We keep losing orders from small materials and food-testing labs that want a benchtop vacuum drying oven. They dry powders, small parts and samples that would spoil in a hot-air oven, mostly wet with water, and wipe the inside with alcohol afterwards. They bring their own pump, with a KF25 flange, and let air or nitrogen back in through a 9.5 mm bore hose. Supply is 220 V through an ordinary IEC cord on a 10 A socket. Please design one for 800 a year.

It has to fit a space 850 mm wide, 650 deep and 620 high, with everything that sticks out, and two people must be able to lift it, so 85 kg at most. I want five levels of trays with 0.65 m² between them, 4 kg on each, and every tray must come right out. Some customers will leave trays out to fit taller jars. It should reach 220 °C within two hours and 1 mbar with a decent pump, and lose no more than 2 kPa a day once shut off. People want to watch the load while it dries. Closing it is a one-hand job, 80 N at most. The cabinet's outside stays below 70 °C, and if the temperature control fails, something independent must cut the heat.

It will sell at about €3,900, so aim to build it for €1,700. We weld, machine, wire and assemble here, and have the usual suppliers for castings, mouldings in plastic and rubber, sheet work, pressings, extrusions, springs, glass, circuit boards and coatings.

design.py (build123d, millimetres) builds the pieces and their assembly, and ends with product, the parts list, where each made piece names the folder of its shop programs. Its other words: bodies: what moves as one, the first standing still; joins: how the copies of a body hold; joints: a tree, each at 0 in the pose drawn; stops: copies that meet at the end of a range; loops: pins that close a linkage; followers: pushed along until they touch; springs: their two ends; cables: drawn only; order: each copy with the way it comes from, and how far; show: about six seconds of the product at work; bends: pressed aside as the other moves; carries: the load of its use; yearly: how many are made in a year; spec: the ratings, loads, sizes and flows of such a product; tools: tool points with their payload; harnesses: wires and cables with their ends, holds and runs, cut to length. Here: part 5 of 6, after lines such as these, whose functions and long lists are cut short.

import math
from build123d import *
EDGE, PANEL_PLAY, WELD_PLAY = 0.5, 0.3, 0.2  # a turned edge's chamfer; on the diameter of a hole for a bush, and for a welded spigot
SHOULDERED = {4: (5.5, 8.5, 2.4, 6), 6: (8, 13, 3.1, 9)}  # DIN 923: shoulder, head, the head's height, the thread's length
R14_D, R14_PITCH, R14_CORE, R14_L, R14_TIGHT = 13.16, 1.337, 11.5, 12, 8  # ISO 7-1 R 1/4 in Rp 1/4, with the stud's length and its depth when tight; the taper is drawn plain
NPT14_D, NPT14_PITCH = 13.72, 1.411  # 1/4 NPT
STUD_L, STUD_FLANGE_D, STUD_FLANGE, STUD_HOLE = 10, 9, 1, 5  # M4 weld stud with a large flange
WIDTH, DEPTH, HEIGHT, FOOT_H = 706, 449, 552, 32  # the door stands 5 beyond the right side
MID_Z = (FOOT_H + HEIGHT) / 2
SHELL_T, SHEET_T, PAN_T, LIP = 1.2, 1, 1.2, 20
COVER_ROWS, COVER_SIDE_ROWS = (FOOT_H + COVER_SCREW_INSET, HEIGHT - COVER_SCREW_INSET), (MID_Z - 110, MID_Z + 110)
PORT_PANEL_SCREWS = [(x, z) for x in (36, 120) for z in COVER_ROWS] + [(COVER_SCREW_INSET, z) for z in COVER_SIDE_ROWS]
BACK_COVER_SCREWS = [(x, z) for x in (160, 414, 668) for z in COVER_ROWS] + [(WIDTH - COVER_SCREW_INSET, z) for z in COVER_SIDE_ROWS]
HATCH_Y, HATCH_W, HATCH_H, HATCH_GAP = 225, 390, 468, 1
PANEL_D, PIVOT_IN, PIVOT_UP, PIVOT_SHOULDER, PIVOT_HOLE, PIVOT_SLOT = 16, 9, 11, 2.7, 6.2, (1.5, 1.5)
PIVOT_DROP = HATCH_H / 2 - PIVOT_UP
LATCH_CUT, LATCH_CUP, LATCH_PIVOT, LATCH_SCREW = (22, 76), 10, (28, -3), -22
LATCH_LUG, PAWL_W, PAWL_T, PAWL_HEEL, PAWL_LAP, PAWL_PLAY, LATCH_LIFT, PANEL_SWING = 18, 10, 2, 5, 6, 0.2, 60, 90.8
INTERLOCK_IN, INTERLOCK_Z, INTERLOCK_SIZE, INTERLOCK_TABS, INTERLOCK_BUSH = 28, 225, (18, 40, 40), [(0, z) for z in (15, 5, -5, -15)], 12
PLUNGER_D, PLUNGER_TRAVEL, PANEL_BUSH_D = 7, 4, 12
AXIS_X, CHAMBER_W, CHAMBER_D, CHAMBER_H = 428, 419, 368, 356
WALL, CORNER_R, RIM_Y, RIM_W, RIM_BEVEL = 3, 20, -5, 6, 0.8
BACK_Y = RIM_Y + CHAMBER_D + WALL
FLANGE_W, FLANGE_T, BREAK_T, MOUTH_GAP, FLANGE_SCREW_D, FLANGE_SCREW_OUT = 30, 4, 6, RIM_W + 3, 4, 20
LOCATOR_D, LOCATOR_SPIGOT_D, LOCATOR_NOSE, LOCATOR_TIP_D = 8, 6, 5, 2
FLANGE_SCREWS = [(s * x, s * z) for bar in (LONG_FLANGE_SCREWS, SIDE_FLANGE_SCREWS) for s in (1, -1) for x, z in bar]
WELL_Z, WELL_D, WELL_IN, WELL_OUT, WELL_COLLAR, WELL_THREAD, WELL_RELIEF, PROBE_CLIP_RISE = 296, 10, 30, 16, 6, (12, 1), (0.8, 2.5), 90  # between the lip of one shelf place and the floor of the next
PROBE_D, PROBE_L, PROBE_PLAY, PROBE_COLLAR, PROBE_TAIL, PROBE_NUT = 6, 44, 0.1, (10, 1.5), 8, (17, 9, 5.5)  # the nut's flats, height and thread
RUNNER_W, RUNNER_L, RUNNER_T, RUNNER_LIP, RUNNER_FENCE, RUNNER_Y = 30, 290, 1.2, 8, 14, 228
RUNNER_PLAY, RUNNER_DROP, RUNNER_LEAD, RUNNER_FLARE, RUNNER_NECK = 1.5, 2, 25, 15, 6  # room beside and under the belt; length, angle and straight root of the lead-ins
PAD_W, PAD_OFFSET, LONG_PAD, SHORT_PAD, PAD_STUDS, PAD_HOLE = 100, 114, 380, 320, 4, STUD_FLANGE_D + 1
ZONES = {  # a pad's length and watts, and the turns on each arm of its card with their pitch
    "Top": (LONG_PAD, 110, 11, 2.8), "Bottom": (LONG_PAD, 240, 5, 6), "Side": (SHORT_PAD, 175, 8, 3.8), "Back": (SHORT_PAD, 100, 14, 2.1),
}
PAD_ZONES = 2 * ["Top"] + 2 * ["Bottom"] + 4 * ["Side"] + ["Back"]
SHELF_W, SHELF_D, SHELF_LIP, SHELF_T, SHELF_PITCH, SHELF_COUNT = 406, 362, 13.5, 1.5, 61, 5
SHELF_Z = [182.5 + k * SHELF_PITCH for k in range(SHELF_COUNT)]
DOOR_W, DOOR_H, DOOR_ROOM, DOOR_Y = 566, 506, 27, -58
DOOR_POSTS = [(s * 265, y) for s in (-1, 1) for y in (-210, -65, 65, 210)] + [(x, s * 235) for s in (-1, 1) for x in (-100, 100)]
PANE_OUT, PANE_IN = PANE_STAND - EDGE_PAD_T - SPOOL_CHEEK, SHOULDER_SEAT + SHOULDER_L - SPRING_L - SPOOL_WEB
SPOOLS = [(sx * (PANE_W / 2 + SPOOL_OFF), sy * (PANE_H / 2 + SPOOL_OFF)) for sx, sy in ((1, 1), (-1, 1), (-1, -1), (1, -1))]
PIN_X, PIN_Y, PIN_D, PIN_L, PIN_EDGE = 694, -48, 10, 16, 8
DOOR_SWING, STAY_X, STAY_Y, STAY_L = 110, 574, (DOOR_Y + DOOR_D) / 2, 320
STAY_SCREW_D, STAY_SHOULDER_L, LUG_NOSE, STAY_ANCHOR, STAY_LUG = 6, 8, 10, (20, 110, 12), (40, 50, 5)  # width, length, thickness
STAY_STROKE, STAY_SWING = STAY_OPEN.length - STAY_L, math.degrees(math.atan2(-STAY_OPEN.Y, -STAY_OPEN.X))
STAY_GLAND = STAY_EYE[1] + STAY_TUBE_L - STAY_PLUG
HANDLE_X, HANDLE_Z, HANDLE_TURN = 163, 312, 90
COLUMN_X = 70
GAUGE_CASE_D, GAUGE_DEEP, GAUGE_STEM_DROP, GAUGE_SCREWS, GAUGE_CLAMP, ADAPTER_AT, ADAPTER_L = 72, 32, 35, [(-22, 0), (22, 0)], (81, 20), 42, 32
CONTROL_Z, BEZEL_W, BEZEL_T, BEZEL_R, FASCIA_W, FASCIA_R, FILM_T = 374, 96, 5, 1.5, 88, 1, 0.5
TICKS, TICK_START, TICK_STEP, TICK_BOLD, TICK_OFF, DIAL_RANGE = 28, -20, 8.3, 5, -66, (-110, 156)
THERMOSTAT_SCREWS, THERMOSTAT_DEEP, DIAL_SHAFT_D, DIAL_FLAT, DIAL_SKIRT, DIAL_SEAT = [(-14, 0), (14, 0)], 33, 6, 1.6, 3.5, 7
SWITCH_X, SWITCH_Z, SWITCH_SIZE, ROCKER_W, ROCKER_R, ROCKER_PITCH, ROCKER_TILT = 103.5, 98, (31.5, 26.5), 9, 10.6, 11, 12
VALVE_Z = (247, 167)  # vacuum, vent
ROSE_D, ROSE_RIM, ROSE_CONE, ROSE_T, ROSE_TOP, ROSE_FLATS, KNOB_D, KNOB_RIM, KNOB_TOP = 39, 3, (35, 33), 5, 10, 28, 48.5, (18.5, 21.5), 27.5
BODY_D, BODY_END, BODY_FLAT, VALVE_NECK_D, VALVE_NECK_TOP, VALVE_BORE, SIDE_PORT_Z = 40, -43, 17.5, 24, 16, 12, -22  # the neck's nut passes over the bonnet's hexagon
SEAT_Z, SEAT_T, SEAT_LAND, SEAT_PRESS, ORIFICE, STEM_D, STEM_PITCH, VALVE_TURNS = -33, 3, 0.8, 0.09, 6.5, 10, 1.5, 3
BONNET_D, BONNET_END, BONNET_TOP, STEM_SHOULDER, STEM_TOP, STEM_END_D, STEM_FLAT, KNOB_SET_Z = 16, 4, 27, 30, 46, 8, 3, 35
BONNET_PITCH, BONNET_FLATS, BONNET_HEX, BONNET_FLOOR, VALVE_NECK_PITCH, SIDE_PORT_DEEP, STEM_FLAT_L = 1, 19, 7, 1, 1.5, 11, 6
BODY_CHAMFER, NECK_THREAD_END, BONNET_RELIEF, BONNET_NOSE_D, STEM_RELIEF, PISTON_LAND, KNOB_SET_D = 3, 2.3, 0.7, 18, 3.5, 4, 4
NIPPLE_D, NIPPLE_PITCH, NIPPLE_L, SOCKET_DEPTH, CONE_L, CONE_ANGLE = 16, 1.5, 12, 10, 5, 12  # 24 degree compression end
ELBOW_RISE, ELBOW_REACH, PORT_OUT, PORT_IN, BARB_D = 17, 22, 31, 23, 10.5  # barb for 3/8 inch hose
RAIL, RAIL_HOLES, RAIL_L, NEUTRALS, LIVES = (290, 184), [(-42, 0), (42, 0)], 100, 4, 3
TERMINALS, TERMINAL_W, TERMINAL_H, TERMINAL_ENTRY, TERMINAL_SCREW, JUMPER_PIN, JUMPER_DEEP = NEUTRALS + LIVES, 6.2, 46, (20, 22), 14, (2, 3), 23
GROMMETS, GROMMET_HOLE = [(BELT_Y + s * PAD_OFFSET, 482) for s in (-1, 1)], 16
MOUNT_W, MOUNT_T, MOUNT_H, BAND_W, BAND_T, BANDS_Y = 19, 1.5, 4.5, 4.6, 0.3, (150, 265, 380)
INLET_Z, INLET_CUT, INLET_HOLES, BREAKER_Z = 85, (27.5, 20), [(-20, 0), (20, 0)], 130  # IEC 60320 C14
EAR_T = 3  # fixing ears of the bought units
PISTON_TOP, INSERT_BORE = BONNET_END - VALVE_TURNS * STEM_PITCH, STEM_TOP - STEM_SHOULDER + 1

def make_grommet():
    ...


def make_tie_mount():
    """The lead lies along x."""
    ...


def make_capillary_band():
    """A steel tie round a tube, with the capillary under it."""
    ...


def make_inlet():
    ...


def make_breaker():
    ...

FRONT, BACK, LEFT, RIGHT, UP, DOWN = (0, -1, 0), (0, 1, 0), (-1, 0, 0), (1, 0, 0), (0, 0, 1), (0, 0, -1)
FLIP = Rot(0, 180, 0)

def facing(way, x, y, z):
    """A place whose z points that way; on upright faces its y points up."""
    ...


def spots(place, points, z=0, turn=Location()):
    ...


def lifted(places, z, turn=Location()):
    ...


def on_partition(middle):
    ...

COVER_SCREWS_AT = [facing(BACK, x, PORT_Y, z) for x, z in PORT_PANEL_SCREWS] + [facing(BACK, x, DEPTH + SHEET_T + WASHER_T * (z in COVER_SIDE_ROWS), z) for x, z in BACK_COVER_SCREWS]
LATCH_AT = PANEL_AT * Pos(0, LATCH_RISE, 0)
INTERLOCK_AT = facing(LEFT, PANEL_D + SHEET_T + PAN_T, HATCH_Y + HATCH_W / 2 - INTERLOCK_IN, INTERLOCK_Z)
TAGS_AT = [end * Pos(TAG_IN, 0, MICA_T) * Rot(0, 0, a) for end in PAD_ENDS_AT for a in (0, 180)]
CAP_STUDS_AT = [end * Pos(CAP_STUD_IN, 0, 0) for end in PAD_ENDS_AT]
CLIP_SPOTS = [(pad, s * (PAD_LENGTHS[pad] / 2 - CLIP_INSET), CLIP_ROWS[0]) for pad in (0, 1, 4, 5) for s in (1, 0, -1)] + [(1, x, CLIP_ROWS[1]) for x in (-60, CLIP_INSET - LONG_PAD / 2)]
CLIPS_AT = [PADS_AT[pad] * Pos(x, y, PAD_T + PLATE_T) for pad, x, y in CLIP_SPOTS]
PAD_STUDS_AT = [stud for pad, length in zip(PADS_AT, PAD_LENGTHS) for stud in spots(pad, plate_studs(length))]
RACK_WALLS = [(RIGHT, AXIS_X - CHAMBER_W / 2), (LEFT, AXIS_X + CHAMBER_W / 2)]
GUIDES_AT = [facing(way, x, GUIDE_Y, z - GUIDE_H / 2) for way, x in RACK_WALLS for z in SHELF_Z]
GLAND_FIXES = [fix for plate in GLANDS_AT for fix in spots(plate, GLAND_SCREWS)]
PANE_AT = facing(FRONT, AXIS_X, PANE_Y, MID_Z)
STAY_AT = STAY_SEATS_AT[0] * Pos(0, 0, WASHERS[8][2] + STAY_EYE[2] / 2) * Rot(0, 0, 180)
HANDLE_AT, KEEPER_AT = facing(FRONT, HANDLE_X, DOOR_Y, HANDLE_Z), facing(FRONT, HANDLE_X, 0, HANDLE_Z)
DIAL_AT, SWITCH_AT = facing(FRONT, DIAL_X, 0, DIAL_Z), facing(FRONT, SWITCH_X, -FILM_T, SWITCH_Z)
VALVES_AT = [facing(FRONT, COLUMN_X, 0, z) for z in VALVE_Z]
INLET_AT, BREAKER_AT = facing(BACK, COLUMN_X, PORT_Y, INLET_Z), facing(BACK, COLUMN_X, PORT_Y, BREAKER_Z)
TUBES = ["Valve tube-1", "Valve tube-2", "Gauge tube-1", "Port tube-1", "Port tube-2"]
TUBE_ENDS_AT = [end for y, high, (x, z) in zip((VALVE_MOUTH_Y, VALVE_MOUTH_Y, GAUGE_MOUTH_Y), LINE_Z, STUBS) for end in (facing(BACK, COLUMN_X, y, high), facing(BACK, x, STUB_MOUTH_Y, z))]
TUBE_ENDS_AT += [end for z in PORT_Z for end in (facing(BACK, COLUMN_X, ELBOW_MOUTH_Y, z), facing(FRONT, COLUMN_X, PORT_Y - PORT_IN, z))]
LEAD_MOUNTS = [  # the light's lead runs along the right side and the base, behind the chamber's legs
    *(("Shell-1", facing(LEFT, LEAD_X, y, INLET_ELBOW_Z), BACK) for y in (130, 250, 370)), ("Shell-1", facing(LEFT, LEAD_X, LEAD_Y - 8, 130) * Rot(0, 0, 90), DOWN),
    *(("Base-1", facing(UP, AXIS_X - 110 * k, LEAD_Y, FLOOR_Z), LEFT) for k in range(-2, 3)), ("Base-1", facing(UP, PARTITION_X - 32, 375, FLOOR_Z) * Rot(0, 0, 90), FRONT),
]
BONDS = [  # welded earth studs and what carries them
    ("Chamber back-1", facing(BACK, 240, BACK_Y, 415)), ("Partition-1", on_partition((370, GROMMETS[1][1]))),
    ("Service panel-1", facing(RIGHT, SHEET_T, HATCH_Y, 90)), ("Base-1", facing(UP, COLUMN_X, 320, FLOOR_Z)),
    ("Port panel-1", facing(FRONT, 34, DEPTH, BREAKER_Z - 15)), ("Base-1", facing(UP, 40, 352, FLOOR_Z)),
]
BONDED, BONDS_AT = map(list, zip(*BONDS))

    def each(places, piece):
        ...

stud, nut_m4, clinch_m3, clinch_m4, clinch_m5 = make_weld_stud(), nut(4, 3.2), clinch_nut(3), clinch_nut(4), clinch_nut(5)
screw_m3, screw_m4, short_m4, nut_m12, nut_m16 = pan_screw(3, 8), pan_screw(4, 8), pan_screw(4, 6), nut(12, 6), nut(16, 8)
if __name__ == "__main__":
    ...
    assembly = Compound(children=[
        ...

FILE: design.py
        *each(lifted(GLAND_FIXES, SHEET_T), short_m4),  # Gland plate screw
        *each(lifted(map(on_partition, GROMMETS), SHEET_T), make_grommet()),  # Grommet
        *each([place for _, place, _ in LEAD_MOUNTS], make_tie_mount()),  # Tie mount
        *each([facing(BACK, COLUMN_X, y, VALVE_Z[1]) for y in BANDS_Y], make_capillary_band()),  # Capillary clip
        INLET_AT * make_inlet(),  # Mains inlet-1
        *each(spots(INLET_AT, INLET_HOLES, EAR_T), screw_m3),  # Inlet screw
        *each(spots(INLET_AT, INLET_HOLES, -PAN_T, FLIP), clinch_m3),  # Inlet nut
        BREAKER_AT * make_breaker(),  # Circuit breaker-1
        BREAKER_AT * nut_m12,  # Breaker nut-1
    ])


# ---------------------------------------------------------------- product
WHITE, BRIGHT, BLACK, MICA = "#f2f2f2 paint", "stainless steel", "black plastic", "#b9a88a plastic"
DC01, S235, S355 = "steel DC01", "mild steel S235", "structural steel S355"
SS304, SS316L, SS420 = (f"stainless steel {grade}" for grade in ("304", "316L", "420"))
SS301 = "stainless spring steel 301"


def made(material, finish, *names, **more):
    return {name: {"folder": name.lower().replace(" ", "_"), "material": material, "finish": finish, **more} for name in names}


def bought(what, *names, **more):
    return {name: {"bought": what, **more} for name in names}


def thread(male, d, pitch, z0, z1, x=0, y=0):
    return {"male": male, "d": d, "pitch": pitch, "from": [x, y, z0], "to": [x, y, z1]}


def many(name, count, first=1):
    return [f"{name}-{k}" for k in range(first, first + count)]


def joined(how, copies, hosts):
    """Joins the copies to the hosts, shared out evenly and in turn."""
    return [[copy, hosts[k * len(hosts) // len(copies)], how] for k, copy in enumerate(copies)]


def put(copies, *moves):
    """A step of the order; each move is (way, length), from the piece's place outward."""
    step = {"put": [copies] if isinstance(copies, str) else copies}
    if len(moves) == 1:
        step.update({"from": moves[0][0], "travel": moves[0][1]})
    elif moves:
        step["path"] = [[v * length for v in way] for way, length in moves]
    return step


def group(name, *steps):
    return {"group": name, "steps": list(steps)}


def earthed(k, *moves):
    """The steps that fit washer and nut over the lug on an earth stud."""
    return [put(f"{name}-{k}", *moves) for name in ("Earth lock washer", "Earth nut")]


def heated(pad, way):
    """The steps that wind a card, weld its tags on, laminate and flash test the pad, and clamp it to its wall."""
    layers = MICA_FRAMES[pad], f"@card {pad + 1}", OUTER_MICAS[pad]
    washers, nuts = ([*many(f"Plate {name}", PAD_STUDS, 1 + pad * PAD_STUDS), f"Cap {name}-{pad + 1}"] for name in ("washer", "nut"))
    card = group(f"card {pad + 1}", put(CARDS[pad]), {"put": [ELEMENTS[pad]], "in_place": "wound"}, put(TAGS[2 * pad:2 * pad + 2], ([-v for v in way], 15)))
    clips = [clip for clip, under in PLATE_CLIPS.items() if under == pad]
    plate = [group(f"plate {pad + 1}", put(PLATES[pad]), put(clips, (way, 15)))] if clips else []
    return [group(f"pad {pad + 1}", put(INNER_MICAS[pad]), card, *(put(layer, (way, 15)) for layer in layers)), *plate,
            *(put(copies, (way, 35)) for copies in (f"@pad {pad + 1}", f"@plate {pad + 1}" if clips else PLATES[pad], f"Terminal cap-{pad + 1}", washers, nuts))]


def point(place, z=0):
    return [round(v, 2) for v in (place * Pos(0, 0, z)).position]


HALVES, RIBS = many("Chamber half", 2), many("Back stiffener", 2)
FLANGE_BARS, STAY = many("Chamber flange", 2) + many("Side flange", 2), ["Door stay tube-1", "Door stay buffer-1", "Door stay rod-1"]
ELEMENTS, CARDS = ([copy for zone in ZONES for copy in many(f"{zone} {name}", PAD_ZONES.count(zone))] for name in ("heater element", "mica card"))
INNER_MICAS, MICA_FRAMES, OUTER_MICAS, PLATES = (many(f"Long {name}", 4) + many(f"Short {name}", 5) for name in ("inner mica", "mica frame", "outer mica", "clamp plate"))
TAGS = many("Terminal tag", len(TAGS_AT))
CLIPS, EARTH_STUDS = many("Lead clip", len(CLIPS_AT)), ["Earth stud-1", "Chamber earth stud-1", *many("Earth bonding stud", len(BONDS) - 1)]
PLATE_CLIPS = {clip: pad for clip, (pad, _, _) in zip(CLIPS, CLIP_SPOTS)}
PROBE_CLIP = f"Lead clip-{len(CLIPS) + 1}"
GUSSETS, ANCHORS = many("Belt gusset", 4), many("Lead anchor", 2)
MOUNTS, BANDS = many("Tie mount", len(LEAD_MOUNTS)), many("Capillary clip", len(BANDS_Y))
ON_RAIL = ["End clamp-1", *many("Terminal", TERMINALS), "End clamp-2"]
HEATED_WALLS = [(UP, 0, 2), (DOWN, 2, 2), (LEFT, 4, 2), (RIGHT, 6, 2), (BACK, 8, 1)]  # outward, first pad, pads
DIAGONALS = [(math.copysign(0.707, x), 0, math.copysign(0.707, z)) for x, z in SPOOLS]
VALVES = [(1, "vacuum valve", "Vacuum knob-1"), (2, "vent valve", "Vent knob-1")]
SHELVES = range(1, SHELF_COUNT + 1)
GAUGE, LATCH = ["Gauge case-1", "Gauge face-1", "Gauge display-1"], ["Panel latch body-1", "Panel latch lever-1"]
INTERLOCK = ["Interlock switch-1", "Interlock plunger-1"]
DOOR_OPEN, VALVE_OPEN = {"handle": HANDLE_TURN, "door": DOOR_SWING}, 360 * VALVE_TURNS
WOOL = dict(material="ceramic fibre board", finish="#e3cf7a paint")
GAUGE_UNIT = "digital vacuum gauge 76 mm with its own battery, 0 to -101 kPa, 1/4 NPT"
LATCH_UNIT, SWITCH_UNIT = "flush lever latch 82 x 26, key locking", "twin lit rocker switch 250 V 16 A"  # the latch's lock is not drawn
THERMOSTAT_UNIT, INTERLOCK_UNIT = "capillary thermostat 50 to 300 C, 250 V 16 A", "two-pole plunger switch 250 V 16 A, normally open, bush M12 x 1"
STAY_UNIT = "telescopic door stay 15/6 with eyes and end buffer, 320 to 517 long, 1,000 N"
BLOCK_UNIT, TERMINAL_UNIT = "porcelain terminal block, 2 x 6 linked poles, 400 V 16 A", "rail terminal 4 mm2, 800 V 32 A, with clip foot"


def cover_nuts(host):
    hosts = [{COVER_ROWS[0]: "Base-1", COVER_ROWS[1]: "Top-1"}.get(z, "Shell-1") for _, z in PORT_PANEL_SCREWS + BACK_COVER_SCREWS]
    return [copy for copy, under in zip(many("Cover nut", len(hosts)), hosts) if under == host]


def wall_under(place):
    return "Chamber back-1" if place.position.Y > BACK_Y - 1 else HALVES[place.position.Z < MID_Z]


PIECES = {
    **made(DC01, WHITE, "Shell", "Top", "Base", "Base beam", "Partition", "Jamb", "Back cover", "Port panel", "Service panel", "Interlock bracket", "Door pan"),
    **made(S235, WHITE, "Keeper backing", "Hinge block", "Stay anchor", "Stay lug"),
    **made("galvanised steel DX51D", "zinc steel", "Gland plate"),
    **made(S355, WHITE, "Hinge backing"),
    **made(S355, "chrome", "Lower hinge", "Upper hinge"),
    **made(SS316L, BRIGHT, "Chamber half", "Chamber back", "Chamber flange", "Side flange", "Locating pin", "Chamber rim", "Port stub", "Rack upright", "Shelf guide", "Valve tube", "Gauge tube", "Port tube"),
    **made(SS316L, BRIGHT, "Pump port", "Vent barb", threads=[thread(True, NIPPLE_D, NIPPLE_PITCH, -PORT_IN, -3.5)]),
    **made(SS316L, BRIGHT, "Sensor well", threads=[thread(True, *WELL_THREAD, WELL_OUT, WELL_COLLAR + WELL_RELIEF[1])]),
    **made(SS301, BRIGHT, "Phial clip", flexible=True),
    **made(SS304, BRIGHT, "Long stiffener", "Side stiffener", "Back stiffener", "Chamber leg", "Long clamp plate", "Short clamp plate", "Door liner", "Side reveal", "Cross reveal",
           "Pane spool", "Latch cam", "Keeper", "Pivot screw", "Latch pawl", "Gauge clamp", "Lead clip", "Belt gusset", "Lead anchor", "Runner"),
    **made(SS301, BRIGHT, "Pane spring"),
    **made(SS420, BRIGHT, "Handle spindle"),
    **made(SS316L, BRIGHT, "Valve body", threads=[thread(True, VALVE_NECK_D, VALVE_NECK_PITCH, VALVE_NECK_TOP, NECK_THREAD_END), thread(False, BONNET_D, BONNET_PITCH, VALVE_NECK_TOP, 2.5)]),
    **made(SS316L, BRIGHT, "Valve stem", threads=[thread(True, STEM_D, STEM_PITCH, STEM_SHOULDER, PISTON_TOP + STEM_RELIEF)]),
    **made("brass C360", "nickel", "Valve bonnet", threads=[thread(True, BONNET_D, BONNET_PITCH, BONNET_END, VALVE_NECK_TOP - 2), thread(False, STEM_D, STEM_PITCH, BONNET_TOP, BONNET_END)]),
    **made("stainless steel 303", BRIGHT, "Valve nut", threads=[thread(False, VALVE_NECK_D, VALVE_NECK_PITCH, ROSE_TOP, FILM_T)]),
    **made("brass C360", "nickel", "Knob insert"),
    **made("phosphor bronze", "bronze", "Spindle bush"),
    **made("aluminium 5052-H32", "aluminium", "Shelf"),
    **made("aluminium A356", "aluminium", "Handle neck"),
    **made("aluminium 6063-T6", "aluminium", "Heat sink"),
    **made("PEEK", "#c9b79c plastic", "Valve seat"),
    **made("PA6", "#2c2c30 plastic", "Vacuum knob", folder="valve_knob"),
    **made("PA6", "#d4142d plastic", "Vent knob", folder="valve_knob"),
    **made("PA6-GF30", BLACK, "Handle grip"),
    **made("ABS V0", BLACK, "Dial", "Dial ring", "Controller cover"),
    **made("ABS V0", "#b0b0ac plastic", "Controller bezel"),
    **made("PET", "#2e2d30 plastic", "Controller fascia"),
    **made("PC", BLACK, "Overlay"),
    **made("silicone", "#4a4a4e rubber", "Key mat"),
    **made("silicone", "black rubber", "Door gasket", "Edge pad", "Glazing tape"),
    **made("rubber EPDM", "black rubber", "Foot"),
    **made("mica sheet", MICA, "Thermal break", "Long inner mica", "Short inner mica", "Long mica frame", "Short mica frame", "Long outer mica", "Short outer mica"),
    **made("kanthal FeCrAl", "steel", *(f"{zone} heater element" for zone in ZONES), flexible=True),
    **made("mica sheet", MICA, *(f"{zone} mica card" for zone in ZONES)),
    **made("nickel alloy 200", "nickel", "Terminal tag"),
    **made("ceramic steatite", "#efe9da plastic", "Terminal cap"),
    **made("FR4", "green plastic", "Control board", "Power board"),
    **made("FR4", "white plastic", "Light strip"),
    **bought("parallel pin ISO 2338 10 h8 x 16, unhardened steel", "Hinge pin", material=S235, finish="chrome", grams=9.8),
    **bought(STAY_UNIT, "Door stay tube", material=SS304, finish=BRIGHT, grams=150),
    **bought(STAY_UNIT, "Door stay rod", material=SS304, finish=BRIGHT, grams=78),
    **bought(STAY_UNIT, "Door stay buffer", material="rubber PU", finish="black rubber", grams=1.2),
    **bought("shoulder screw DIN 923 M6 x 8, A2", "Stay screw", material=SS304, finish=BRIGHT, grams=8, threads=[thread(True, STAY_SCREW_D, 1, 0, -SHOULDERED[STAY_SCREW_D][3])]),
    **bought("NYLON M8", "Stay washer"),
    **bought("CLINCH M3", "Small bay nut", "Inlet nut"),
    **bought("CLINCH M4", "Cover nut", "Bay nut", "Gland plate nut"),
    **bought("hexagon weld nut DIN 929 M4", "Pivot nut", material=S235, finish=WHITE, threads=[thread(False, 4, 0.7, 0, 3.5)]),
    **bought("CLINCH M5", "Base nut", "Liner nut"),
    **bought("CLINCH M6", "Foot nut"),
    **bought("STANDOFF M3x10", "Board standoff"),
    **bought("parallel pin ISO 2338 10 h8 x 40, unhardened steel", "Cam stop", material=S235, finish=WHITE, grams=24),
    **bought("STUD M4x16", "Earth stud"),
    **bought("ISO7045 M3x8", "Small bay screw", "Inlet screw"),
    **bought("ISO7045 M4x6", "Cover screw", "Panel latch screw", "Gland plate screw"),
    **bought("ISO7045 M4x8", "Gauge screw", "Thermostat screw", "Relay screw", "Bay screw", "Pawl screw"),
    **bought("ISO7380 M4x8", "Liner screw", material=SS304, finish=BRIGHT),
    **bought("shoulder screw DIN 923 M4 x 10, A2", "Flange screw", material=SS304, finish=BRIGHT, grams=3.4, threads=[thread(True, FLANGE_SCREW_D, 0.7, 0, -SHOULDERED[FLANGE_SCREW_D][3])]),
    **bought("PEEK thrust washer 6 x 18 x 2", "Flange thrust washer", material="PEEK", finish="#c9b79c plastic", grams=0.6),
    **bought("ISO7380 M6x16", "Foot screw"),
    **bought("ISO4017 M5x10", "Leg bolt"),
    **bought("ISO4017 M5x12", "Keeper bolt"),
    **bought("ISO4017 M6x12", "Hinge bolt"),
    **bought("ISO4026 M4x5", "Knob set screw"),
    **bought("ISO4026 M5x12", "Handle set screw"),
    **bought("TAPPING 2.2x6.5", "Control board screw"),

    **bought("TAPPING 2.9x9.5", "Controller screw"),
    **bought("TAPPING 2.9x13", "Grip screw"),
    **bought("ISO4032 M4", "Leg nut", "Plate nut", "Cap nut", "Phial nut", "Earth nut", material="stainless steel 316", finish=BRIGHT),
    **bought("ISO4035 M12x1", "Breaker nut", "Interlock nut"),
    **bought("ISO4035 M12x1.5", "Conduit nut"),
    **bought("ISO4035 M16x1.5", "Port nut"),
    **bought("ISO7040 M8", "Cam nut"),
    **bought("ISO7089 M4", "Leg washer", material=SS304, finish=BRIGHT),
    **bought("thick washer DIN 7349 5.3 x 15 x 2", "Leg bolt washer", material=S235, finish="zinc steel", grams=2.4),
    **bought("ISO7089 M6", "Foot washer"),
    **bought("small washer ISO 7092 5.3 x 9 x 1, A2", "Shoulder washer", material=SS304, finish=BRIGHT, grams=0.3),
    **bought("DIN137 M6", "Pivot wave washer"),
    **bought("DIN137 M6", "Flange wave washer", material=SS301, finish=BRIGHT),
    **bought("wave washer 12.3 x 17 x 0.25, three waves, 1.2 high when free", "Spindle wave washer", material=SS301, finish=BRIGHT, grams=0.2),  # drawn flat
    **bought("disc spring washer 12 x 4.2 x 0.6, stainless 17-7PH", "Plate washer", "Cap washer", material=SS301, finish=BRIGHT, grams=0.5),
    **bought("ORING 9x2", "Stem O-ring", material="rubber FKM"),
    **bought("large-flange weld stud M4 x 10, A4", "Leg stud", "Plate stud", "Cap stud", "Phial stud", "Chamber earth stud", material="stainless steel 316", finish=BRIGHT, grams=1.4, threads=[thread(True, 4, 0.7, STUD_FLANGE, STUD_L)]),
    **bought("large-flange weld stud M4 x 10, coppered steel", "Earth bonding stud", material=S235, finish="copper", grams=1.4, threads=[thread(True, 4, 0.7, STUD_FLANGE, STUD_L)]),
    **bought("serrated lock washer DIN 6798 A 4.3, A2", "Earth lock washer", "Cover lock washer", material=SS304, finish=BRIGHT, grams=0.2),
    **bought("tapped weld stud ISO 13918 IT 8 x 27, M4", "Door post", material=S235, finish=WHITE, grams=10, threads=[thread(False, 4, 0.7, DOOR_ROOM, DOOR_ROOM - 9)]),
    **bought("shoulder screw 6 x 16 with M5 thread, A2", "Shoulder screw", material=SS304, finish=BRIGHT, grams=8, threads=[thread(True, 5, 0.8, 0, -9.5)]),
    **bought("flanged plain bearing 10 x 12 x 11, polymer", "Hinge bush", material="PA6", finish="white plastic", grams=0.7),
    **bought("tempered glass pane 464 x 407 x 12.7, edges ground", "Sealing pane", material="glass", finish="clear", grams=5980),
    **bought("tempered glass pane 414 x 346 x 3", "Guard pane", material="glass", finish="clear", grams=1070),
    **bought("mineral wool board 48 kg/m3, cut 542 x 395 x 38", "Top insulation", grams=390, **WOOL),
    **bought("mineral wool board 48 kg/m3, cut 542 x 395 x 38, slotted", "Bottom insulation", grams=350, **WOOL),
    **bought("mineral wool board 48 kg/m3, cut 442 x 415 x 35", "Left insulation", grams=285, **WOOL),
    **bought("mineral wool board 48 kg/m3, cut 88 x 58 x 35", "Hand hole insulation", grams=8, **WOOL),
    **bought("mineral wool board 48 kg/m3, cut 442 x 395 x 24", "Right insulation", grams=200, **WOOL),
    **bought("mineral wool board 48 kg/m3, cut 542 x 478 x 47", "Back insulation", grams=560, **WOOL),
    **bought("mineral wool blanket 128 kg/m3, cut 542 x 467 x 6", "Front insulation", grams=65, **WOOL),
    **bought("calcium silicate board 250 kg/m3, cut 290 x 40 x 28", "Runner bearer", material="ceramic fibre board", finish="white paint", grams=80),
    **bought("Pt100 probe 6 x 44 with collar and glass-braided lead, 400 C", "Temperature probe", material="stainless steel 316", finish=BRIGHT, grams=10),
    **bought("union nut M12 x 1 for a probe of 6, 316", "Probe nut", material="stainless steel 316", finish=BRIGHT, grams=10, threads=[thread(False, *WELL_THREAD, -PROBE_NUT[2], PROBE_COLLAR[1])]),
    **bought("sensing phial 6 x 70 on its capillary", "Sensing phial", material=SS304, finish=BRIGHT, grams=8),
    **bought(LATCH_UNIT, "Panel latch body", material="zinc", finish="chrome", grams=70, threads=[thread(False, 4, 0.7, -LATCH_CUP, 6 - LATCH_CUP, 0, LATCH_SCREW)]),
    **bought(LATCH_UNIT, "Panel latch lever", material="zinc", finish="chrome", grams=35, threads=[thread(False, 4, 0.7, -LATCH_LUG, 8 - LATCH_LUG, 0, LATCH_PIVOT[0])]),
    **bought(INTERLOCK_UNIT, "Interlock switch", material="bakelite", finish=BLACK, grams=40, threads=[thread(True, PANEL_BUSH_D, 1, 0, INTERLOCK_BUSH)]),
    **bought(INTERLOCK_UNIT, "Interlock plunger", material="PBT-GF30 V0", finish="white plastic", grams=1),
    **bought("mounting bracket of the flush lever latch", "Panel latch bracket", material=DC01, finish="zinc steel", grams=10),
    **bought("round panel socket GX16, 2 poles", "Light socket", material="zinc", finish="nickel", grams=10, threads=[thread(True, 16, 1, 0, -10), thread(True, 16, 1, 1.5, 7)]),
    **bought("thin panel nut M16 x 1", "Socket nut", material="brass C360", finish="nickel", grams=3, threads=[thread(False, 16, 1, 0, 3)]),
    **bought("round elbow plug GX16, 2 poles", "Light plug", material="zinc", finish="nickel", grams=22, threads=[thread(False, 16, 1, 2, 7)]),
    **bought("conduit elbow gland M12 x 1.5 for 7 mm conduit", "Conduit elbow", material="PA6", finish=BLACK, grams=6, threads=[thread(True, 12, 1.5, 0, -8)]),
    **bought(GAUGE_UNIT, "Gauge case", material="ABS", finish=BLACK, grams=200,
             threads=[thread(True, NPT14_D, NPT14_PITCH, -GAUGE_DEEP - 6, -GAUGE_DEEP - 20, 0, -GAUGE_STEM_DROP), *(thread(False, 4, 0.7, -GAUGE_DEEP, 8 - GAUGE_DEEP, x, y) for x, y in GAUGE_SCREWS)]),
    **bought(GAUGE_UNIT, "Gauge face", material="PC", finish="#a82426 plastic", grams=4),
    **bought(GAUGE_UNIT, "Gauge display", material="PC", finish="#8fa9a4 plastic", grams=3),
    **bought("segment LCD module 66 x 44 with blue backlight, 5 V 0.2 W", "Display", material="PC", finish="#0a2fb8 plastic", grams=25),
    **bought(THERMOSTAT_UNIT, "Thermostat body", material="galvanised steel DX51D", finish="zinc steel", grams=70, threads=[thread(False, 4, 0.7, -SHELL_T, -9, x, y) for x, y in THERMOSTAT_SCREWS]),
    **bought(THERMOSTAT_UNIT, "Thermostat shaft", material="brass C360", finish="brass", grams=6),
    **bought(SWITCH_UNIT, "Switch body", material="PA6", finish=BLACK, grams=12),
    **bought(SWITCH_UNIT, "Rocker", material="PC", finish="#17b08e plastic", grams=1),
    **bought("compression elbow, tube 10 to male taper R1/4, 316", "Valve elbow", material="stainless steel 316", finish=BRIGHT, grams=55,
             threads=[thread(True, NIPPLE_D, NIPPLE_PITCH, ELBOW_REACH, ELBOW_REACH - 8.5), {"male": True, "d": R14_D, "pitch": R14_PITCH, "from": [0, R14_L - R14_TIGHT - ELBOW_RISE, 0], "to": [0, -ELBOW_RISE - R14_TIGHT, 0]}]),
    **bought("compression connector, tube 10 to female 1/4 NPT, 316", "Gauge adapter", material="stainless steel 316", finish=BRIGHT, grams=40,
             threads=[thread(True, NIPPLE_D, NIPPLE_PITCH, ADAPTER_L, ADAPTER_L - 8.5), thread(False, NPT14_D, NPT14_PITCH, 0, 13)]),
    **bought("compression ferrule for tube 10, 316", "Tube ferrule", material="stainless steel 316", finish=BRIGHT, grams=2.4),
    **bought("compression nut M16 x 1.5 for tube 10, 316", "Tube nut", material="stainless steel 316", finish=BRIGHT, grams=16, threads=[thread(False, NIPPLE_D, NIPPLE_PITCH, -8, 2)]),
    **bought("solid-state relay 240 V 25 A, input 3 to 32 V", "Solid state relay", material="PBT-GF30 V0", finish=BLACK, grams=100),
    **bought("clip-on terminal cover for a solid-state relay 58 x 45", "Relay cover", material="PC V0", finish="clear", grams=7),
    **bought("encased LED power supply 220 V to 12 V 12 W, screw terminals", "Light supply", material="PC V0", finish="white plastic", grams=90),
    **bought(BLOCK_UNIT, "Porcelain terminal block", material="porcelain", finish="white plastic", grams=70),
    **bought(BLOCK_UNIT, "Terminal link bar", material="brass C360", finish="brass", grams=38),
    **bought("top hat rail 35 x 7.5 x 100", "Terminal rail", material="galvanised steel DX51D", finish="zinc steel", grams=35),
    **bought(TERMINAL_UNIT, "Terminal", material="PA6 V0", finish="grey plastic", grams=4),
    **bought(TERMINAL_UNIT, "Terminal bar", material="brass C260", finish="nickel", grams=6),
    **bought("screw end clamp for the top hat rail, with clip foot", "End clamp", material="PA6 V0", finish=BLACK, grams=7),
    **bought("plug-in jumper comb, 3 poles, 32 A", "Live jumper", material="copper", finish="red plastic", grams=3),
    **bought("plug-in jumper comb, 4 poles, 32 A", "Neutral jumper", material="copper", finish="blue plastic", grams=4),
    **bought("self-adhesive cable tie mount 19 x 19", "Tie mount", material="PA6", finish="white plastic", grams=0.8),
    **bought("stainless steel band clip 4.6 x 100", "Capillary clip", material=SS304, finish=BRIGHT, grams=1, flexible=True),
    **bought("spring steel knob clip for a 6 mm flatted shaft", "Dial clip", material=SS301, finish=BRIGHT, grams=0.2, flexible=True),
    **bought("silicone grommet 12 x 16 x 1", "Grommet", material="silicone", finish="black rubber", grams=1.5),
    **bought("mains inlet IEC 60320 C14, 250 V 10 A", "Mains inlet", material="PA6 V0", finish=BLACK, grams=12),
    **bought("thermal circuit breaker 250 V 10 A, push to reset", "Circuit breaker", material="bakelite", finish=BLACK, grams=22, threads=[thread(True, 12, 1, -PAN_T, 10 - PAN_T)]),
}

BODIES = {
    "cabinet": ["Shell-1"],
    "door": ["Door pan-1", "Door liner-1", *many("Door post", len(DOOR_POSTS)), *many("Liner screw", len(DOOR_POSTS)), *many("Side reveal", 2), *many("Cross reveal", 2), *many("Light strip", 2),
             *many("Glazing tape", 2), "Guard pane-1", *many("Pane spring", 4), *many("Shoulder washer", 4), *many("Shoulder screw", 4), *many("Liner nut", 4), *many("Hinge bush", 2), *many("Hinge block", 2),
             "Stay lug-1", "Stay washer-2", "Stay screw-2", "Spindle bush-1", "Spindle wave washer-1", "Cam stop-1", "Light socket-1", "Socket nut-1", "Light plug-1"],
    "pane": ["Sealing pane-1", *many("Edge pad", 4), *many("Pane spool", 4)],
    "stay": STAY[:2],
    "stay rod": STAY[2:],
    "handle": ["Handle spindle-1", "Handle neck-1", "Handle grip-1", *many("Grip screw", 2), "Handle set screw-1", "Latch cam-1", "Cam nut-1"],
    **{name: [f"Valve stem-{k}", f"Stem O-ring-{k}", f"Knob insert-{k}", f"Knob set screw-{k}", knob] for k, name, knob in VALVES},
    "limit dial": ["Thermostat shaft-1", "Dial-1", "Dial clip-1"],
    "power rocker": ["Rocker-1"],
    "light rocker": ["Rocker-2"],
    **{f"shelf {k}": [f"Shelf-{k}"] for k in SHELVES},
    "service panel": ["Service panel-1", "Panel latch body-1", "Panel latch bracket-1", "Panel latch screw-1", "Earth bonding stud-2", "Earth lock washer-4", "Earth nut-4"],
    "panel latch": ["Panel latch lever-1", "Latch pawl-1", "Pawl screw-1"],
    "interlock": INTERLOCK[1:],
}

JOINS = [
    # Cabinet: the top is TIG welded and ground, the rest spot or plug welded, all before coating.
    # Clinch nuts, standoffs and the earth stud are held by the sheet that flows into their undercuts, not by a tight fit
    *joined("weld", ["Top-1", "Base-1", *many("Jamb", 2), *many("Hinge backing", 2), "Keeper backing-1", "Stay anchor-1"], ["Shell-1"]),
    *joined("weld", ["Top-1", "Base-1"], ["Partition-1"]),
    *joined("weld", ["Base beam-1", "Stay anchor-1"], ["Base-1"]),
    *([copy, host, "press"] for host in ("Shell-1", "Top-1", "Base-1") for copy in cover_nuts(host)),
    *joined("press", many("Foot nut", 4) + many("Base nut", 2), ["Base-1"]),
    *joined("weld", many("Pivot nut", 2), many("Jamb", 2)),
    ["Interlock bracket-1", "Jamb-2", "weld"],
    *joined("glue", MOUNTS, [host for host, _, _ in LEAD_MOUNTS]),
    *joined("press", [*many("Bay nut", 4), *many("Gland plate nut", 4), *many("Small bay nut", 4), *many("Board standoff", 4), "Earth stud-1"], ["Partition-1"]),
    *joined("press", many("Inlet nut", 2), ["Port panel-1"]),
    *joined("snap", many("Grommet", 2), many("Gland plate", 2)),
    *joined("glue", many("Hand hole insulation", 2), many("Gland plate", 2)),
    *joined("glue", [f"{side} insulation-1" for side in ("Top", "Bottom", "Left", "Right", "Front", "Back")], ["Top-1", "Base-1", "Partition-1", "Shell-1", "Shell-1", "Back cover-1"]),  # on their cold faces
    *joined("glue", many("Runner bearer", 2), ["Base-1"]),
    *joined("glue", many("Runner", 2), many("Runner bearer", 2)),  # bedded in silicate cement for 1,000 C, to a gauge that hangs in the front's slots
    # Chamber: seams TIG welded from inside, stiffeners stitched outside, studs by capacitor discharge.
    [*HALVES, "weld"],
    *([half, other, "weld"] for half in HALVES for other in ("Chamber back-1", "Chamber rim-1", *FLANGE_BARS[2:], *many("Side stiffener", 2), *RIBS)),
    *joined("weld", FLANGE_BARS[:2], HALVES),
    *([a, b, "weld"] for a in FLANGE_BARS[:2] for b in FLANGE_BARS[2:]),
    *joined("weld", many("Locating pin", 4), FLANGE_BARS),
    *joined("weld", many("Long stiffener", 2), HALVES),
    *joined("weld", GUSSETS, HALVES),
    *joined("weld", GUSSETS, many("Long stiffener", 2)),  # plug welded
    *joined("weld", ANCHORS, ["Long stiffener-1"]),
    *([a, b, "weld"] for a in many("Long stiffener", 2) for b in many("Side stiffener", 2)),
    *joined("weld", [*RIBS, *many("Port stub", 3), "Sensor well-1", PROBE_CLIP, *many("Phial stud", 2)], ["Chamber back-1"]),
    *joined("weld", many("Plate stud", len(PAD_STUDS_AT)), [wall_under(place) for place in PAD_STUDS_AT]),
    *joined("weld", many("Cap stud", len(CAP_STUDS_AT)), [wall_under(place) for place in CAP_STUDS_AT]),
    *joined("weld", TAGS, ELEMENTS),  # resistance welded
    # Each pad is hot pressed with mica cement for 700 C, which beds every turn of the wire and the feet of both tags.
    *(join for layer in (INNER_MICAS, OUTER_MICAS) for join in joined("glue", MICA_FRAMES, layer)),
    *joined("glue", TAGS, INNER_MICAS),
    *joined("weld", many("Leg stud", 4), RIBS),
    *joined("weld", many("Shelf guide", len(GUIDES_AT)), [wall_under(place) for place in GUIDES_AT]),  # in stitches, so that the gap behind them is pumped out
    *([guide, upright, "weld"] for k in (0, 1) for guide in many("Shelf guide", SHELF_COUNT, 1 + k * SHELF_COUNT) for upright in many("Rack upright", 2, 1 + 2 * k)),
    ["Sensing phial-1", "Phial clip-1", "clamp"],
    *([clip, PLATES[pad], "weld"] for clip, pad in PLATE_CLIPS.items()),
    *joined("weld", EARTH_STUDS[1:], BONDED),
    *joined("glue", many("Thermal break", len(FLANGE_SCREWS)), FLANGE_BARS),  # silicate cement for 1,000 C holds them until the screws are in
    ["Door gasket-1", "Chamber rim-1", "snap"],
    # Door: posts stud welded, blocks and cam stop TIG welded, reveals spot welded; tape holds the guard pane and the light strips.
    *joined("weld", many("Door post", len(DOOR_POSTS)) + many("Hinge block", 2) + ["Cam stop-1", "Stay lug-1"], ["Door pan-1"]),
    *joined("weld", many("Side reveal", 2) + many("Cross reveal", 2), ["Door liner-1"]),
    *joined("press", many("Liner nut", 4), ["Door liner-1"]),
    *joined("press", many("Hinge bush", 2), many("Hinge block", 2)),
    *joined("weld", many("Hinge pin", 2), ["Lower hinge-1", "Upper hinge-1"]),  # round its outer end, dressed flush before plating
    ["Glazing tape-1", "Door pan-1", "glue"],
    *joined("glue", many("Glazing tape", 2), ["Guard pane-1"]),
    *joined("glue", many("Edge pad", 4), ["Sealing pane-1"]),  # with silicone sealant
    *joined("glue", many("Light strip", 2), many("Side reveal", 2)),
    # Control column.
    ["Overlay-1", "Shell-1", "glue"],
    *joined("glue", GAUGE[1:], GAUGE[:1]),  # face film and window are stuck on by the gauge's maker
    ["Controller fascia-1", "Controller bezel-1", "glue"],
    ["Display-1", "Control board-1", "solder"],
    ["Switch body-1", "Shell-1", "snap"],
    ["Relay cover-1", "Solid state relay-1", "snap"],
    ["Dial-1", "Thermostat shaft-1", "press"],  # pushed on the flat by hand; the clip keeps its grip
    ["Dial clip-1", "Dial-1", "clamp"],
    *joined("press", many("Valve seat", 2), many("Valve body", 2)),
    *([knob, f"Knob insert-{k}", "overmould"] for k, _, knob in VALVES),
    *joined("crimp", many("Tube ferrule", len(TUBE_ENDS_AT)), TUBES),  # swaged on when their nuts are first drawn up
    *joined("clamp", BANDS, ["Valve tube-2"]),
    *joined("clamp", ON_RAIL, ["Terminal rail-1"]),
    *joined("press", many("Terminal bar", TERMINALS), LIVES * ["Live jumper-1"] + NEUTRALS * ["Neutral jumper-1"]),  # sprung pins, plugged in by hand
]

JOINTS = [
    {"name": "door", "type": "hinge", "on": "cabinet", "moves": "door", "at": [PIN_X, PIN_Y, MID_Z], "axis": UP, "range": [0, DOOR_SWING], "after": {"handle": HANDLE_TURN}, "holds_by": "hand"},
    {"name": "stay", "type": "hinge", "on": "cabinet", "moves": "stay", "at": point(STAY_AT), "axis": UP, "range": [0, round(STAY_SWING, 2)]},
    {"name": "stay rod", "type": "slide", "on": "stay", "moves": "stay rod", "at": point(STAY_AT * Pos(STAY_GLAND, 0, 0)), "axis": LEFT, "range": [0, round(STAY_STROKE, 2)]},
    {"name": "handle", "type": "hinge", "on": "door", "moves": "handle", "at": point(HANDLE_AT), "axis": BACK, "range": [0, HANDLE_TURN], "holds_by": ["Spindle wave washer-1", "Handle spindle-1"]},
    {"name": "pane", "type": "slide", "on": "door", "moves": "pane", "at": point(PANE_AT), "axis": BACK, "range": [-PANE_OUT, PANE_IN], "holds_by": "load"},
    *({"name": name, "type": "screw", "on": "cabinet", "moves": name, "at": point(VALVES_AT[k - 1]), "axis": FRONT, "pitch": STEM_PITCH, "range": [0, VALVE_OPEN]} for k, name, _ in VALVES),
    {"name": "limit dial", "type": "hinge", "on": "cabinet", "moves": "limit dial", "at": point(DIAL_AT), "axis": FRONT, "range": DIAL_RANGE, "holds_by": ["Thermostat body-1", "Thermostat shaft-1"]},
    *({"name": name, "type": "hinge", "on": "cabinet", "moves": name, "at": point(SWITCH_AT), "axis": UP, "range": [0, 2 * ROCKER_TILT], "holds_by": ["Switch body-1", *BODIES[name]]} for name in ("power rocker", "light rocker")),
    *({"name": f"shelf {k}", "type": "slide", "on": "cabinet", "moves": f"shelf {k}", "at": [AXIS_X, SHELF_D / 2, SHELF_Z[k - 1]], "axis": FRONT,
       "range": [SHELF_D - RIM_Y - CHAMBER_D, SHELF_D], "after": DOOR_OPEN, "comes_out": True} for k in SHELVES),
    # The open panel comes down on the bench with its lifted lever; with the lever folded it lies there at 97 degrees, clear of its sill
    {"name": "service panel", "type": "hinge", "on": "cabinet", "moves": "service panel", "at": [PIVOT_IN, HATCH_Y, MID_Z - PIVOT_DROP], "axis": FRONT, "range": [0, PANEL_SWING], "after": {"panel latch": LATCH_LIFT}, "holds_by": "hand"},
    {"name": "panel latch", "type": "hinge", "on": "service panel", "moves": "panel latch", "at": point(LATCH_AT * Pos(0, *LATCH_PIVOT)), "axis": BACK, "range": [0, LATCH_LIFT], "holds_by": LATCH},
    {"name": "interlock", "type": "slide", "on": "cabinet", "moves": "interlock", "at": point(INTERLOCK_AT), "axis": LEFT, "range": [0, PLUNGER_TRAVEL]},
]

STOPS = [
    {"joint": "door", "at": 0, "between": ["Sealing pane-1", "Door gasket-1"]},
    {"joint": "door", "at": DOOR_SWING, "between": ["Door stay rod-1", "Door stay buffer-1"]},
    *({"joint": "handle", "at": end, "between": ["Latch cam-1", "Cam stop-1"]} for end in (0, HANDLE_TURN)),
    {"joint": "pane", "at": -PANE_OUT, "between": ["Pane spool-1", "Door liner-1"]},
    {"joint": "pane", "at": PANE_IN, "between": ["Pane spool-1", "Shoulder screw-1"]},
    *({"joint": name, "at": end, "between": [f"Valve stem-{k}", f"{other}-{k}"]} for k, name, _ in VALVES for end, other in ((0, "Valve seat"), (VALVE_OPEN, "Valve bonnet"))),
    *({"joint": f"shelf {k}", "at": SHELF_D - RIM_Y - CHAMBER_D, "between": [f"Shelf-{k}", "Chamber back-1"]} for k in SHELVES),
    {"joint": "service panel", "at": 0, "between": ["Service panel-1", "Jamb-1"]},
]

ORDER = [
    # Set, pivot, pawl, shoulder, stay and gauge screws and the hinge and keeper bolts go in with thread-locker; taper pipe threads with PTFE tape; hot screws with anti-seize.
    # The cabinet weldment.
    put("Shell-1"),
    put(many("Jamb", 2), (RIGHT, 30)),
    put("Interlock bracket-1", (RIGHT, 30)),
    put(cover_nuts("Shell-1") + ["Pivot nut-1"], (FRONT, 5)),
    put([*many("Hinge backing", 2), "Keeper backing-1", "Pivot nut-2"], (BACK, 10)),
    group("base", put("Base-1"), put(["Base beam-1", "Stay anchor-1"], (UP, 25)), put(cover_nuts("Base-1"), (FRONT, 5)),
          put([*many("Foot nut", 4), "Earth bonding stud-3", "Earth bonding stud-5"], (UP, 25)), put(many("Base nut", 2), (DOWN, 5))),
    put("@base", (DOWN, 30)),
    group("partition", put("Partition-1"), put([*many("Bay nut", 4), *many("Gland plate nut", 4), *many("Small bay nut", 4), *many("Board standoff", 4), "Earth stud-1"], (RIGHT, 20)), put("Earth bonding stud-1", (LEFT, 20))),
    put("@partition", (UP, HEIGHT)),
    group("top", put("Top-1"), put(cover_nuts("Top-1"), (FRONT, 5))),
    put("@top", (UP, 30)),
    *(put(many(name, 4), (DOWN, 40)) for name in ("Foot", "Foot washer", "Foot screw")),
    *(put([mount for mount, (under, _, _) in zip(MOUNTS, LEAD_MOUNTS) if under == host], (way, 25), (BACK, DEPTH)) for host, way in (("Shell-1", LEFT), ("Base-1", UP))),
    put("Conduit elbow-1", (RIGHT, 12)),
    put("Conduit nut-1", (LEFT, 12)),
    put("Front insulation-1", (BACK, 20), (RIGHT, 2.5), (BACK, DEPTH)),
    *(put(f"{side} insulation-1", (RIGHT, 2.5), (way, 35), (BACK, DEPTH)) for side, way in (("Bottom", UP), ("Top", DOWN))),
    *(put(f"{side} insulation-1", (way, 25), (BACK, DEPTH)) for side, way in (("Left", RIGHT), ("Right", LEFT))),
    put(many("Runner bearer", 2), (UP, 40), (BACK, DEPTH)),
    *(put(f"Runner-{k}", (UP, RUNNER_LIP - 1), (way, 30), (BACK, DEPTH)) for k, way in ((1, RIGHT), (2, LEFT))),
    # The chamber weldment with its guides, heaters and sensor well.
    group("chamber",
          put(HALVES[1]), put(HALVES[0], (UP, 20)),
          group("chamber back", put("Chamber back-1"), put([*many("Port stub", 3), "Sensor well-1", PROBE_CLIP], (BACK, 60))),
          put("@chamber back", (BACK, 60)),
          put("Chamber rim-1", (FRONT, 20)),
          *(step for k, (bar, way) in enumerate(zip(FLANGE_BARS, (UP, DOWN, RIGHT, LEFT)), 1) for step in (  # a jig on the rim holds each bar by its pin, at its depth
              group(f"flange bar {k}", put(bar), put(f"Locating pin-{k}", (FRONT, 10))), put(f"@flange bar {k}", (way, 30)))),
          *(step for k, (way, _) in enumerate(RACK_WALLS) for step in (
              group(f"rack {k + 1}", put(f"Rack upright-{1 + 2 * k}"), put(many("Shelf guide", SHELF_COUNT, 1 + k * SHELF_COUNT), (way, 20)), put(f"Rack upright-{2 + 2 * k}", (RACK_WALLS[1 - k][0], 20))),
              put(f"@rack {k + 1}", (way, 15), (FRONT, CHAMBER_D)))),
          put(GUSSETS[:2], (UP, 20)), put(GUSSETS[2:], (DOWN, 20)),
          put("Side stiffener-1", (LEFT, 20)), put("Side stiffener-2", (RIGHT, 20)), put("Long stiffener-1", (UP, 70)), put("Long stiffener-2", (DOWN, 70)), put(RIBS, (BACK, 20)),
          put(ANCHORS[0], (UP, 35)), put(ANCHORS[1], (BACK, 35)),
          *(put(many("Plate stud", count * PAD_STUDS, 1 + first * PAD_STUDS) + many("Cap stud", count, 1 + first), (way, 35)) for way, first, count in HEATED_WALLS),
          put([*many("Leg stud", 4), *many("Phial stud", 2), "Chamber earth stud-1"], (BACK, 35)),
          *(step for way, first, count in HEATED_WALLS for pad in range(first, first + count) for step in heated(pad, way)),
          *earthed(2, (BACK, 35)),
          put(many("Thermal break", len(FLANGE_SCREWS)), (FRONT, 20))),
    # It goes in with the leads' tails taped down on the left pads, inside the belt's outline.
    put("@chamber", (BACK, 2 * EDGE), ((0, 1, -RUNNER_DROP / LOCATOR_NOSE), LOCATOR_NOSE), (BACK, DEPTH + 20)),
    *(put(many(f"Flange {name}", len(FLANGE_SCREWS)), (FRONT, 20)) for name in ("thrust washer", "wave washer", "screw")),
    put(many("Chamber leg", 2), (BACK, 12), (UP, 25), (BACK, 60)),
    *(put(many(name, 4), (BACK, 60)) for name in ("Leg washer", "Leg nut")),
    *(put(many(name, 2), (UP, 35), (BACK, 50)) for name in ("Leg bolt washer", "Leg bolt")),
    *(step for k in (1, 2) for step in (
        group(f"gland plate {k}", put(f"Gland plate-{k}"), put(f"Grommet-{k}", (LEFT, 8)), put(f"Hand hole insulation-{k}", (RIGHT, 8))),
        put(f"@gland plate {k}", (LEFT, 45), (BACK, 30), (DOWN, 20), (LEFT, 150)))),
    put(many("Gland plate screw", 4), (LEFT, 150)),
    # Electrics, through the hatch.
    put(["Heat sink-1", "Terminal rail-1", "Power board-1", "Light supply-1"], (LEFT, 150)),
    put(["Porcelain terminal block-1", *many("Terminal link bar", 2)], (LEFT, 150)),
    *earthed(1, (LEFT, 150)), *earthed(3, (LEFT, 150)), *earthed(5, (UP, 40), (LEFT, 80)), *earthed(7, (UP, 40), (LEFT, 80)),
    put(many("Bay screw", 4) + many("Small bay screw", 8), (LEFT, 150)),
    put("Solid state relay-1", (LEFT, 110)),
    put(many("Relay screw", 2), (LEFT, 110)),
    *(put(copies, (BACK, 85), (LEFT, 20)) for copies in (ON_RAIL[0], *map(list, zip(ON_RAIL[1:-1], many("Terminal bar", TERMINALS))), ON_RAIL[-1])),
    put(INTERLOCK, (RIGHT, 19), (BACK, 80)),
    put("Interlock nut-1", (LEFT, 25)),
    put(["Live jumper-1", "Neutral jumper-1"], (LEFT, 25)),
    # The control column.
    put("Overlay-1", (FRONT, 10)),
    put(["Switch body-1", *many("Rocker", 2)], (FRONT, 35)),
    put(["Thermostat body-1", "Thermostat shaft-1"], (BACK, 65), (LEFT, 80)),
    *(put(copies, (BACK, 120)) for copies in ("Sensing phial-1", "Phial clip-1", many("Phial nut", 2), "Temperature probe-1", "Probe nut-1")),
    group("dial", put("Dial-1"), put("Dial clip-1", (BACK, 15))),
    *(put(copies, (FRONT, 25)) for copies in ("Dial ring-1", many("Thermostat screw", 2), "@dial")),
    put("Relay cover-1", (LEFT, 110)),
    group("controller",
          put("Controller bezel-1"), put("Key mat-1", (BACK, 40)),
          group("control board", put("Control board-1"), put("Display-1", (FRONT, 10))),
          put("@control board", (BACK, 40)), put(many("Control board screw", 4), (BACK, 35)), put("Controller fascia-1", (FRONT, 10))),
    put("@controller", (FRONT, 35)),
    put("Controller cover-1", (BACK, 45), (LEFT, 130)),
    put(many("Controller screw", 4), (BACK, 50), (LEFT, 130)),
    put(GAUGE, (FRONT, 60)),
    put("Gauge clamp-1", (BACK, 45), (LEFT, 130)),
    put([*many("Gauge screw", 2), "Gauge adapter-1"], (BACK, 20)),
    *(step for k, name, knob in VALVES for step in (
        group(name, put(f"Valve body-{k}"), put(f"Valve seat-{k}", (FRONT, 55)),
              group(f"stem {k}", put(f"Valve stem-{k}"), put(f"Stem O-ring-{k}", (BACK, 30)), put(f"Valve bonnet-{k}", (FRONT, 45))),
              put(f"@stem {k}", (FRONT, 55)), put(f"Valve elbow-{k}", (UP, 12))),
        put(f"@{name}", (BACK, 90), (LEFT, 100)),
        put(f"Valve nut-{k}", (FRONT, 50)),
        group(f"knob {k}", put(f"Knob insert-{k}"), put(knob, (FRONT, 20))),
        put(f"@knob {k}", (FRONT, 20)),
        put(f"Knob set screw-{k}", (DOWN, 10)))),
    # Tubes, each with its nuts and ferrules threaded on.
    *(step for k, tube in enumerate(TUBES) for step in (
        group(f"line {k + 1}", put(tube), *(put(f"{name}-{2 * k + end}", (BACK if k > 2 and end == 2 else FRONT, 20)) for end in (1, 2) for name in ("Tube nut", "Tube ferrule"))),
        put(f"@line {k + 1}", (BACK, DEPTH)))),
    {"put": BANDS, "in_place": "tied"},
    # Closing the cabinet.
    group("service panel", put("Service panel-1"), put(LATCH, (LEFT, 30)), put(["Panel latch bracket-1", "Earth bonding stud-2"], (RIGHT, 25)), put("Panel latch screw-1", (RIGHT, 25))),
    put("@service panel", (LEFT, 30)),
    *(put(f"{name}-{k}", (way, 12), (RIGHT, 25), (BACK, DEPTH)) for k, way in ((1, BACK), (2, FRONT)) for name in ("Pivot wave washer", "Pivot screw")),
    *(put(copy, (RIGHT, 22), (DOWN, 10), (BACK, DEPTH)) for copy in ("Latch pawl-1", "Pawl screw-1")),
    *earthed(4, (RIGHT, 25), (BACK, DEPTH)),
    group("port panel",
          put("Port panel-1"), put([*many("Inlet nut", 2), "Earth bonding stud-4"], (FRONT, 5)), put(["Pump port-1", "Vent barb-1", "Mains inlet-1"], (BACK, 30)),
          put([*many("Port nut", 2), "Circuit breaker-1"], (FRONT, 30)), put([*many("Inlet screw", 2), "Breaker nut-1"], (BACK, 20)), *earthed(6, (FRONT, 20))),
    put("@port panel", (BACK, 50)),
    group("back cover", put("Back cover-1"), put("Back insulation-1", (FRONT, 10))),
    put("@back cover", (BACK, 70)),
    put(many("Cover lock washer", 2), (BACK, 15)),
    put(many("Cover screw", len(COVER_SCREWS_AT)), (BACK, 15)),
    put("Door gasket-1", (FRONT, 15)),
    put(many("Shelf", SHELF_COUNT), (FRONT, SHELF_D + 20)),
    # The door.
    put("Stay washer-1", (UP, 10)), put(STAY, (UP, 10), (FRONT, 30)), put("Stay screw-1", (UP, 17), (FRONT, 30)),
    group("door",
          put("Door pan-1"), put(many("Hinge block", 2) + many("Door post", len(DOOR_POSTS)) + ["Cam stop-1", "Stay lug-1"], (BACK, 35)),
          put("Hinge bush-1", (DOWN, 20)), put("Hinge bush-2", (UP, 20)),
          put("Light socket-1", (RIGHT, 20)), put("Socket nut-1", (LEFT, 15)),
          *(put(copy, (BACK, 35)) for copy in ("Glazing tape-1", "Guard pane-1", "Glazing tape-2", "Spindle bush-1")),
          group("liner", put("Door liner-1"), put(many("Side reveal", 2) + many("Cross reveal", 2), (FRONT, 10)), put(many("Liner nut", 4), (FRONT, 25)),
                put("Light strip-1", (RIGHT, 10)), put("Light strip-2", (LEFT, 10))),
          put("@liner", (BACK, 35)), put(many("Liner screw", len(DOOR_POSTS)), (BACK, 15)),
          put("Spindle wave washer-1", (BACK, 15)), put("Handle spindle-1", (BACK, 70)), put("Latch cam-1", (BACK, 20)), put("Cam nut-1", (BACK, 15)),
          group("handle", put("Handle neck-1"), put("Handle grip-1", (FRONT, 10)), put(many("Grip screw", 2), (BACK, 40))),
          put("@handle", (FRONT, 30)), put("Handle set screw-1", (DOWN, 15)),
          group("pane", put("Sealing pane-1"), *(put(f"{name}-{k + 1}", (way, 20)) for k, way in enumerate(DIAGONALS) for name in ("Edge pad", "Pane spool"))),
          *(put(many(name, 4), (BACK, 10)) for name in ("Shoulder washer", "Pane spring")), put("@pane", (BACK, 25)), put(many("Shoulder screw", 4), (BACK, 35)),
          group("lower hinge", put("Lower hinge-1"), put("Hinge pin-1", (UP, 10))), put("@lower hinge", (DOWN, 15)),
          group("upper hinge", put("Upper hinge-1"), put("Hinge pin-2", (DOWN, 10))), put("@upper hinge", (UP, 15))),
    put("@door", (FRONT, 30)),
    *(put([f"Hinge bolt-{k}", f"Hinge bolt-{k + 2}"], (FRONT, 13), (RIGHT, 60)) for k in (1, 2)),
    put("Stay washer-2", (LEFT, 130)), put("Stay screw-2", (UP, 17), (LEFT, 130)),  # tightened with the door open
    put("Keeper-1", (LEFT, 32), (FRONT, 60)),
    put(many("Keeper bolt", 2), (FRONT, 13), (LEFT, 30)),
    put("Light plug-1", (RIGHT, 12)),
]
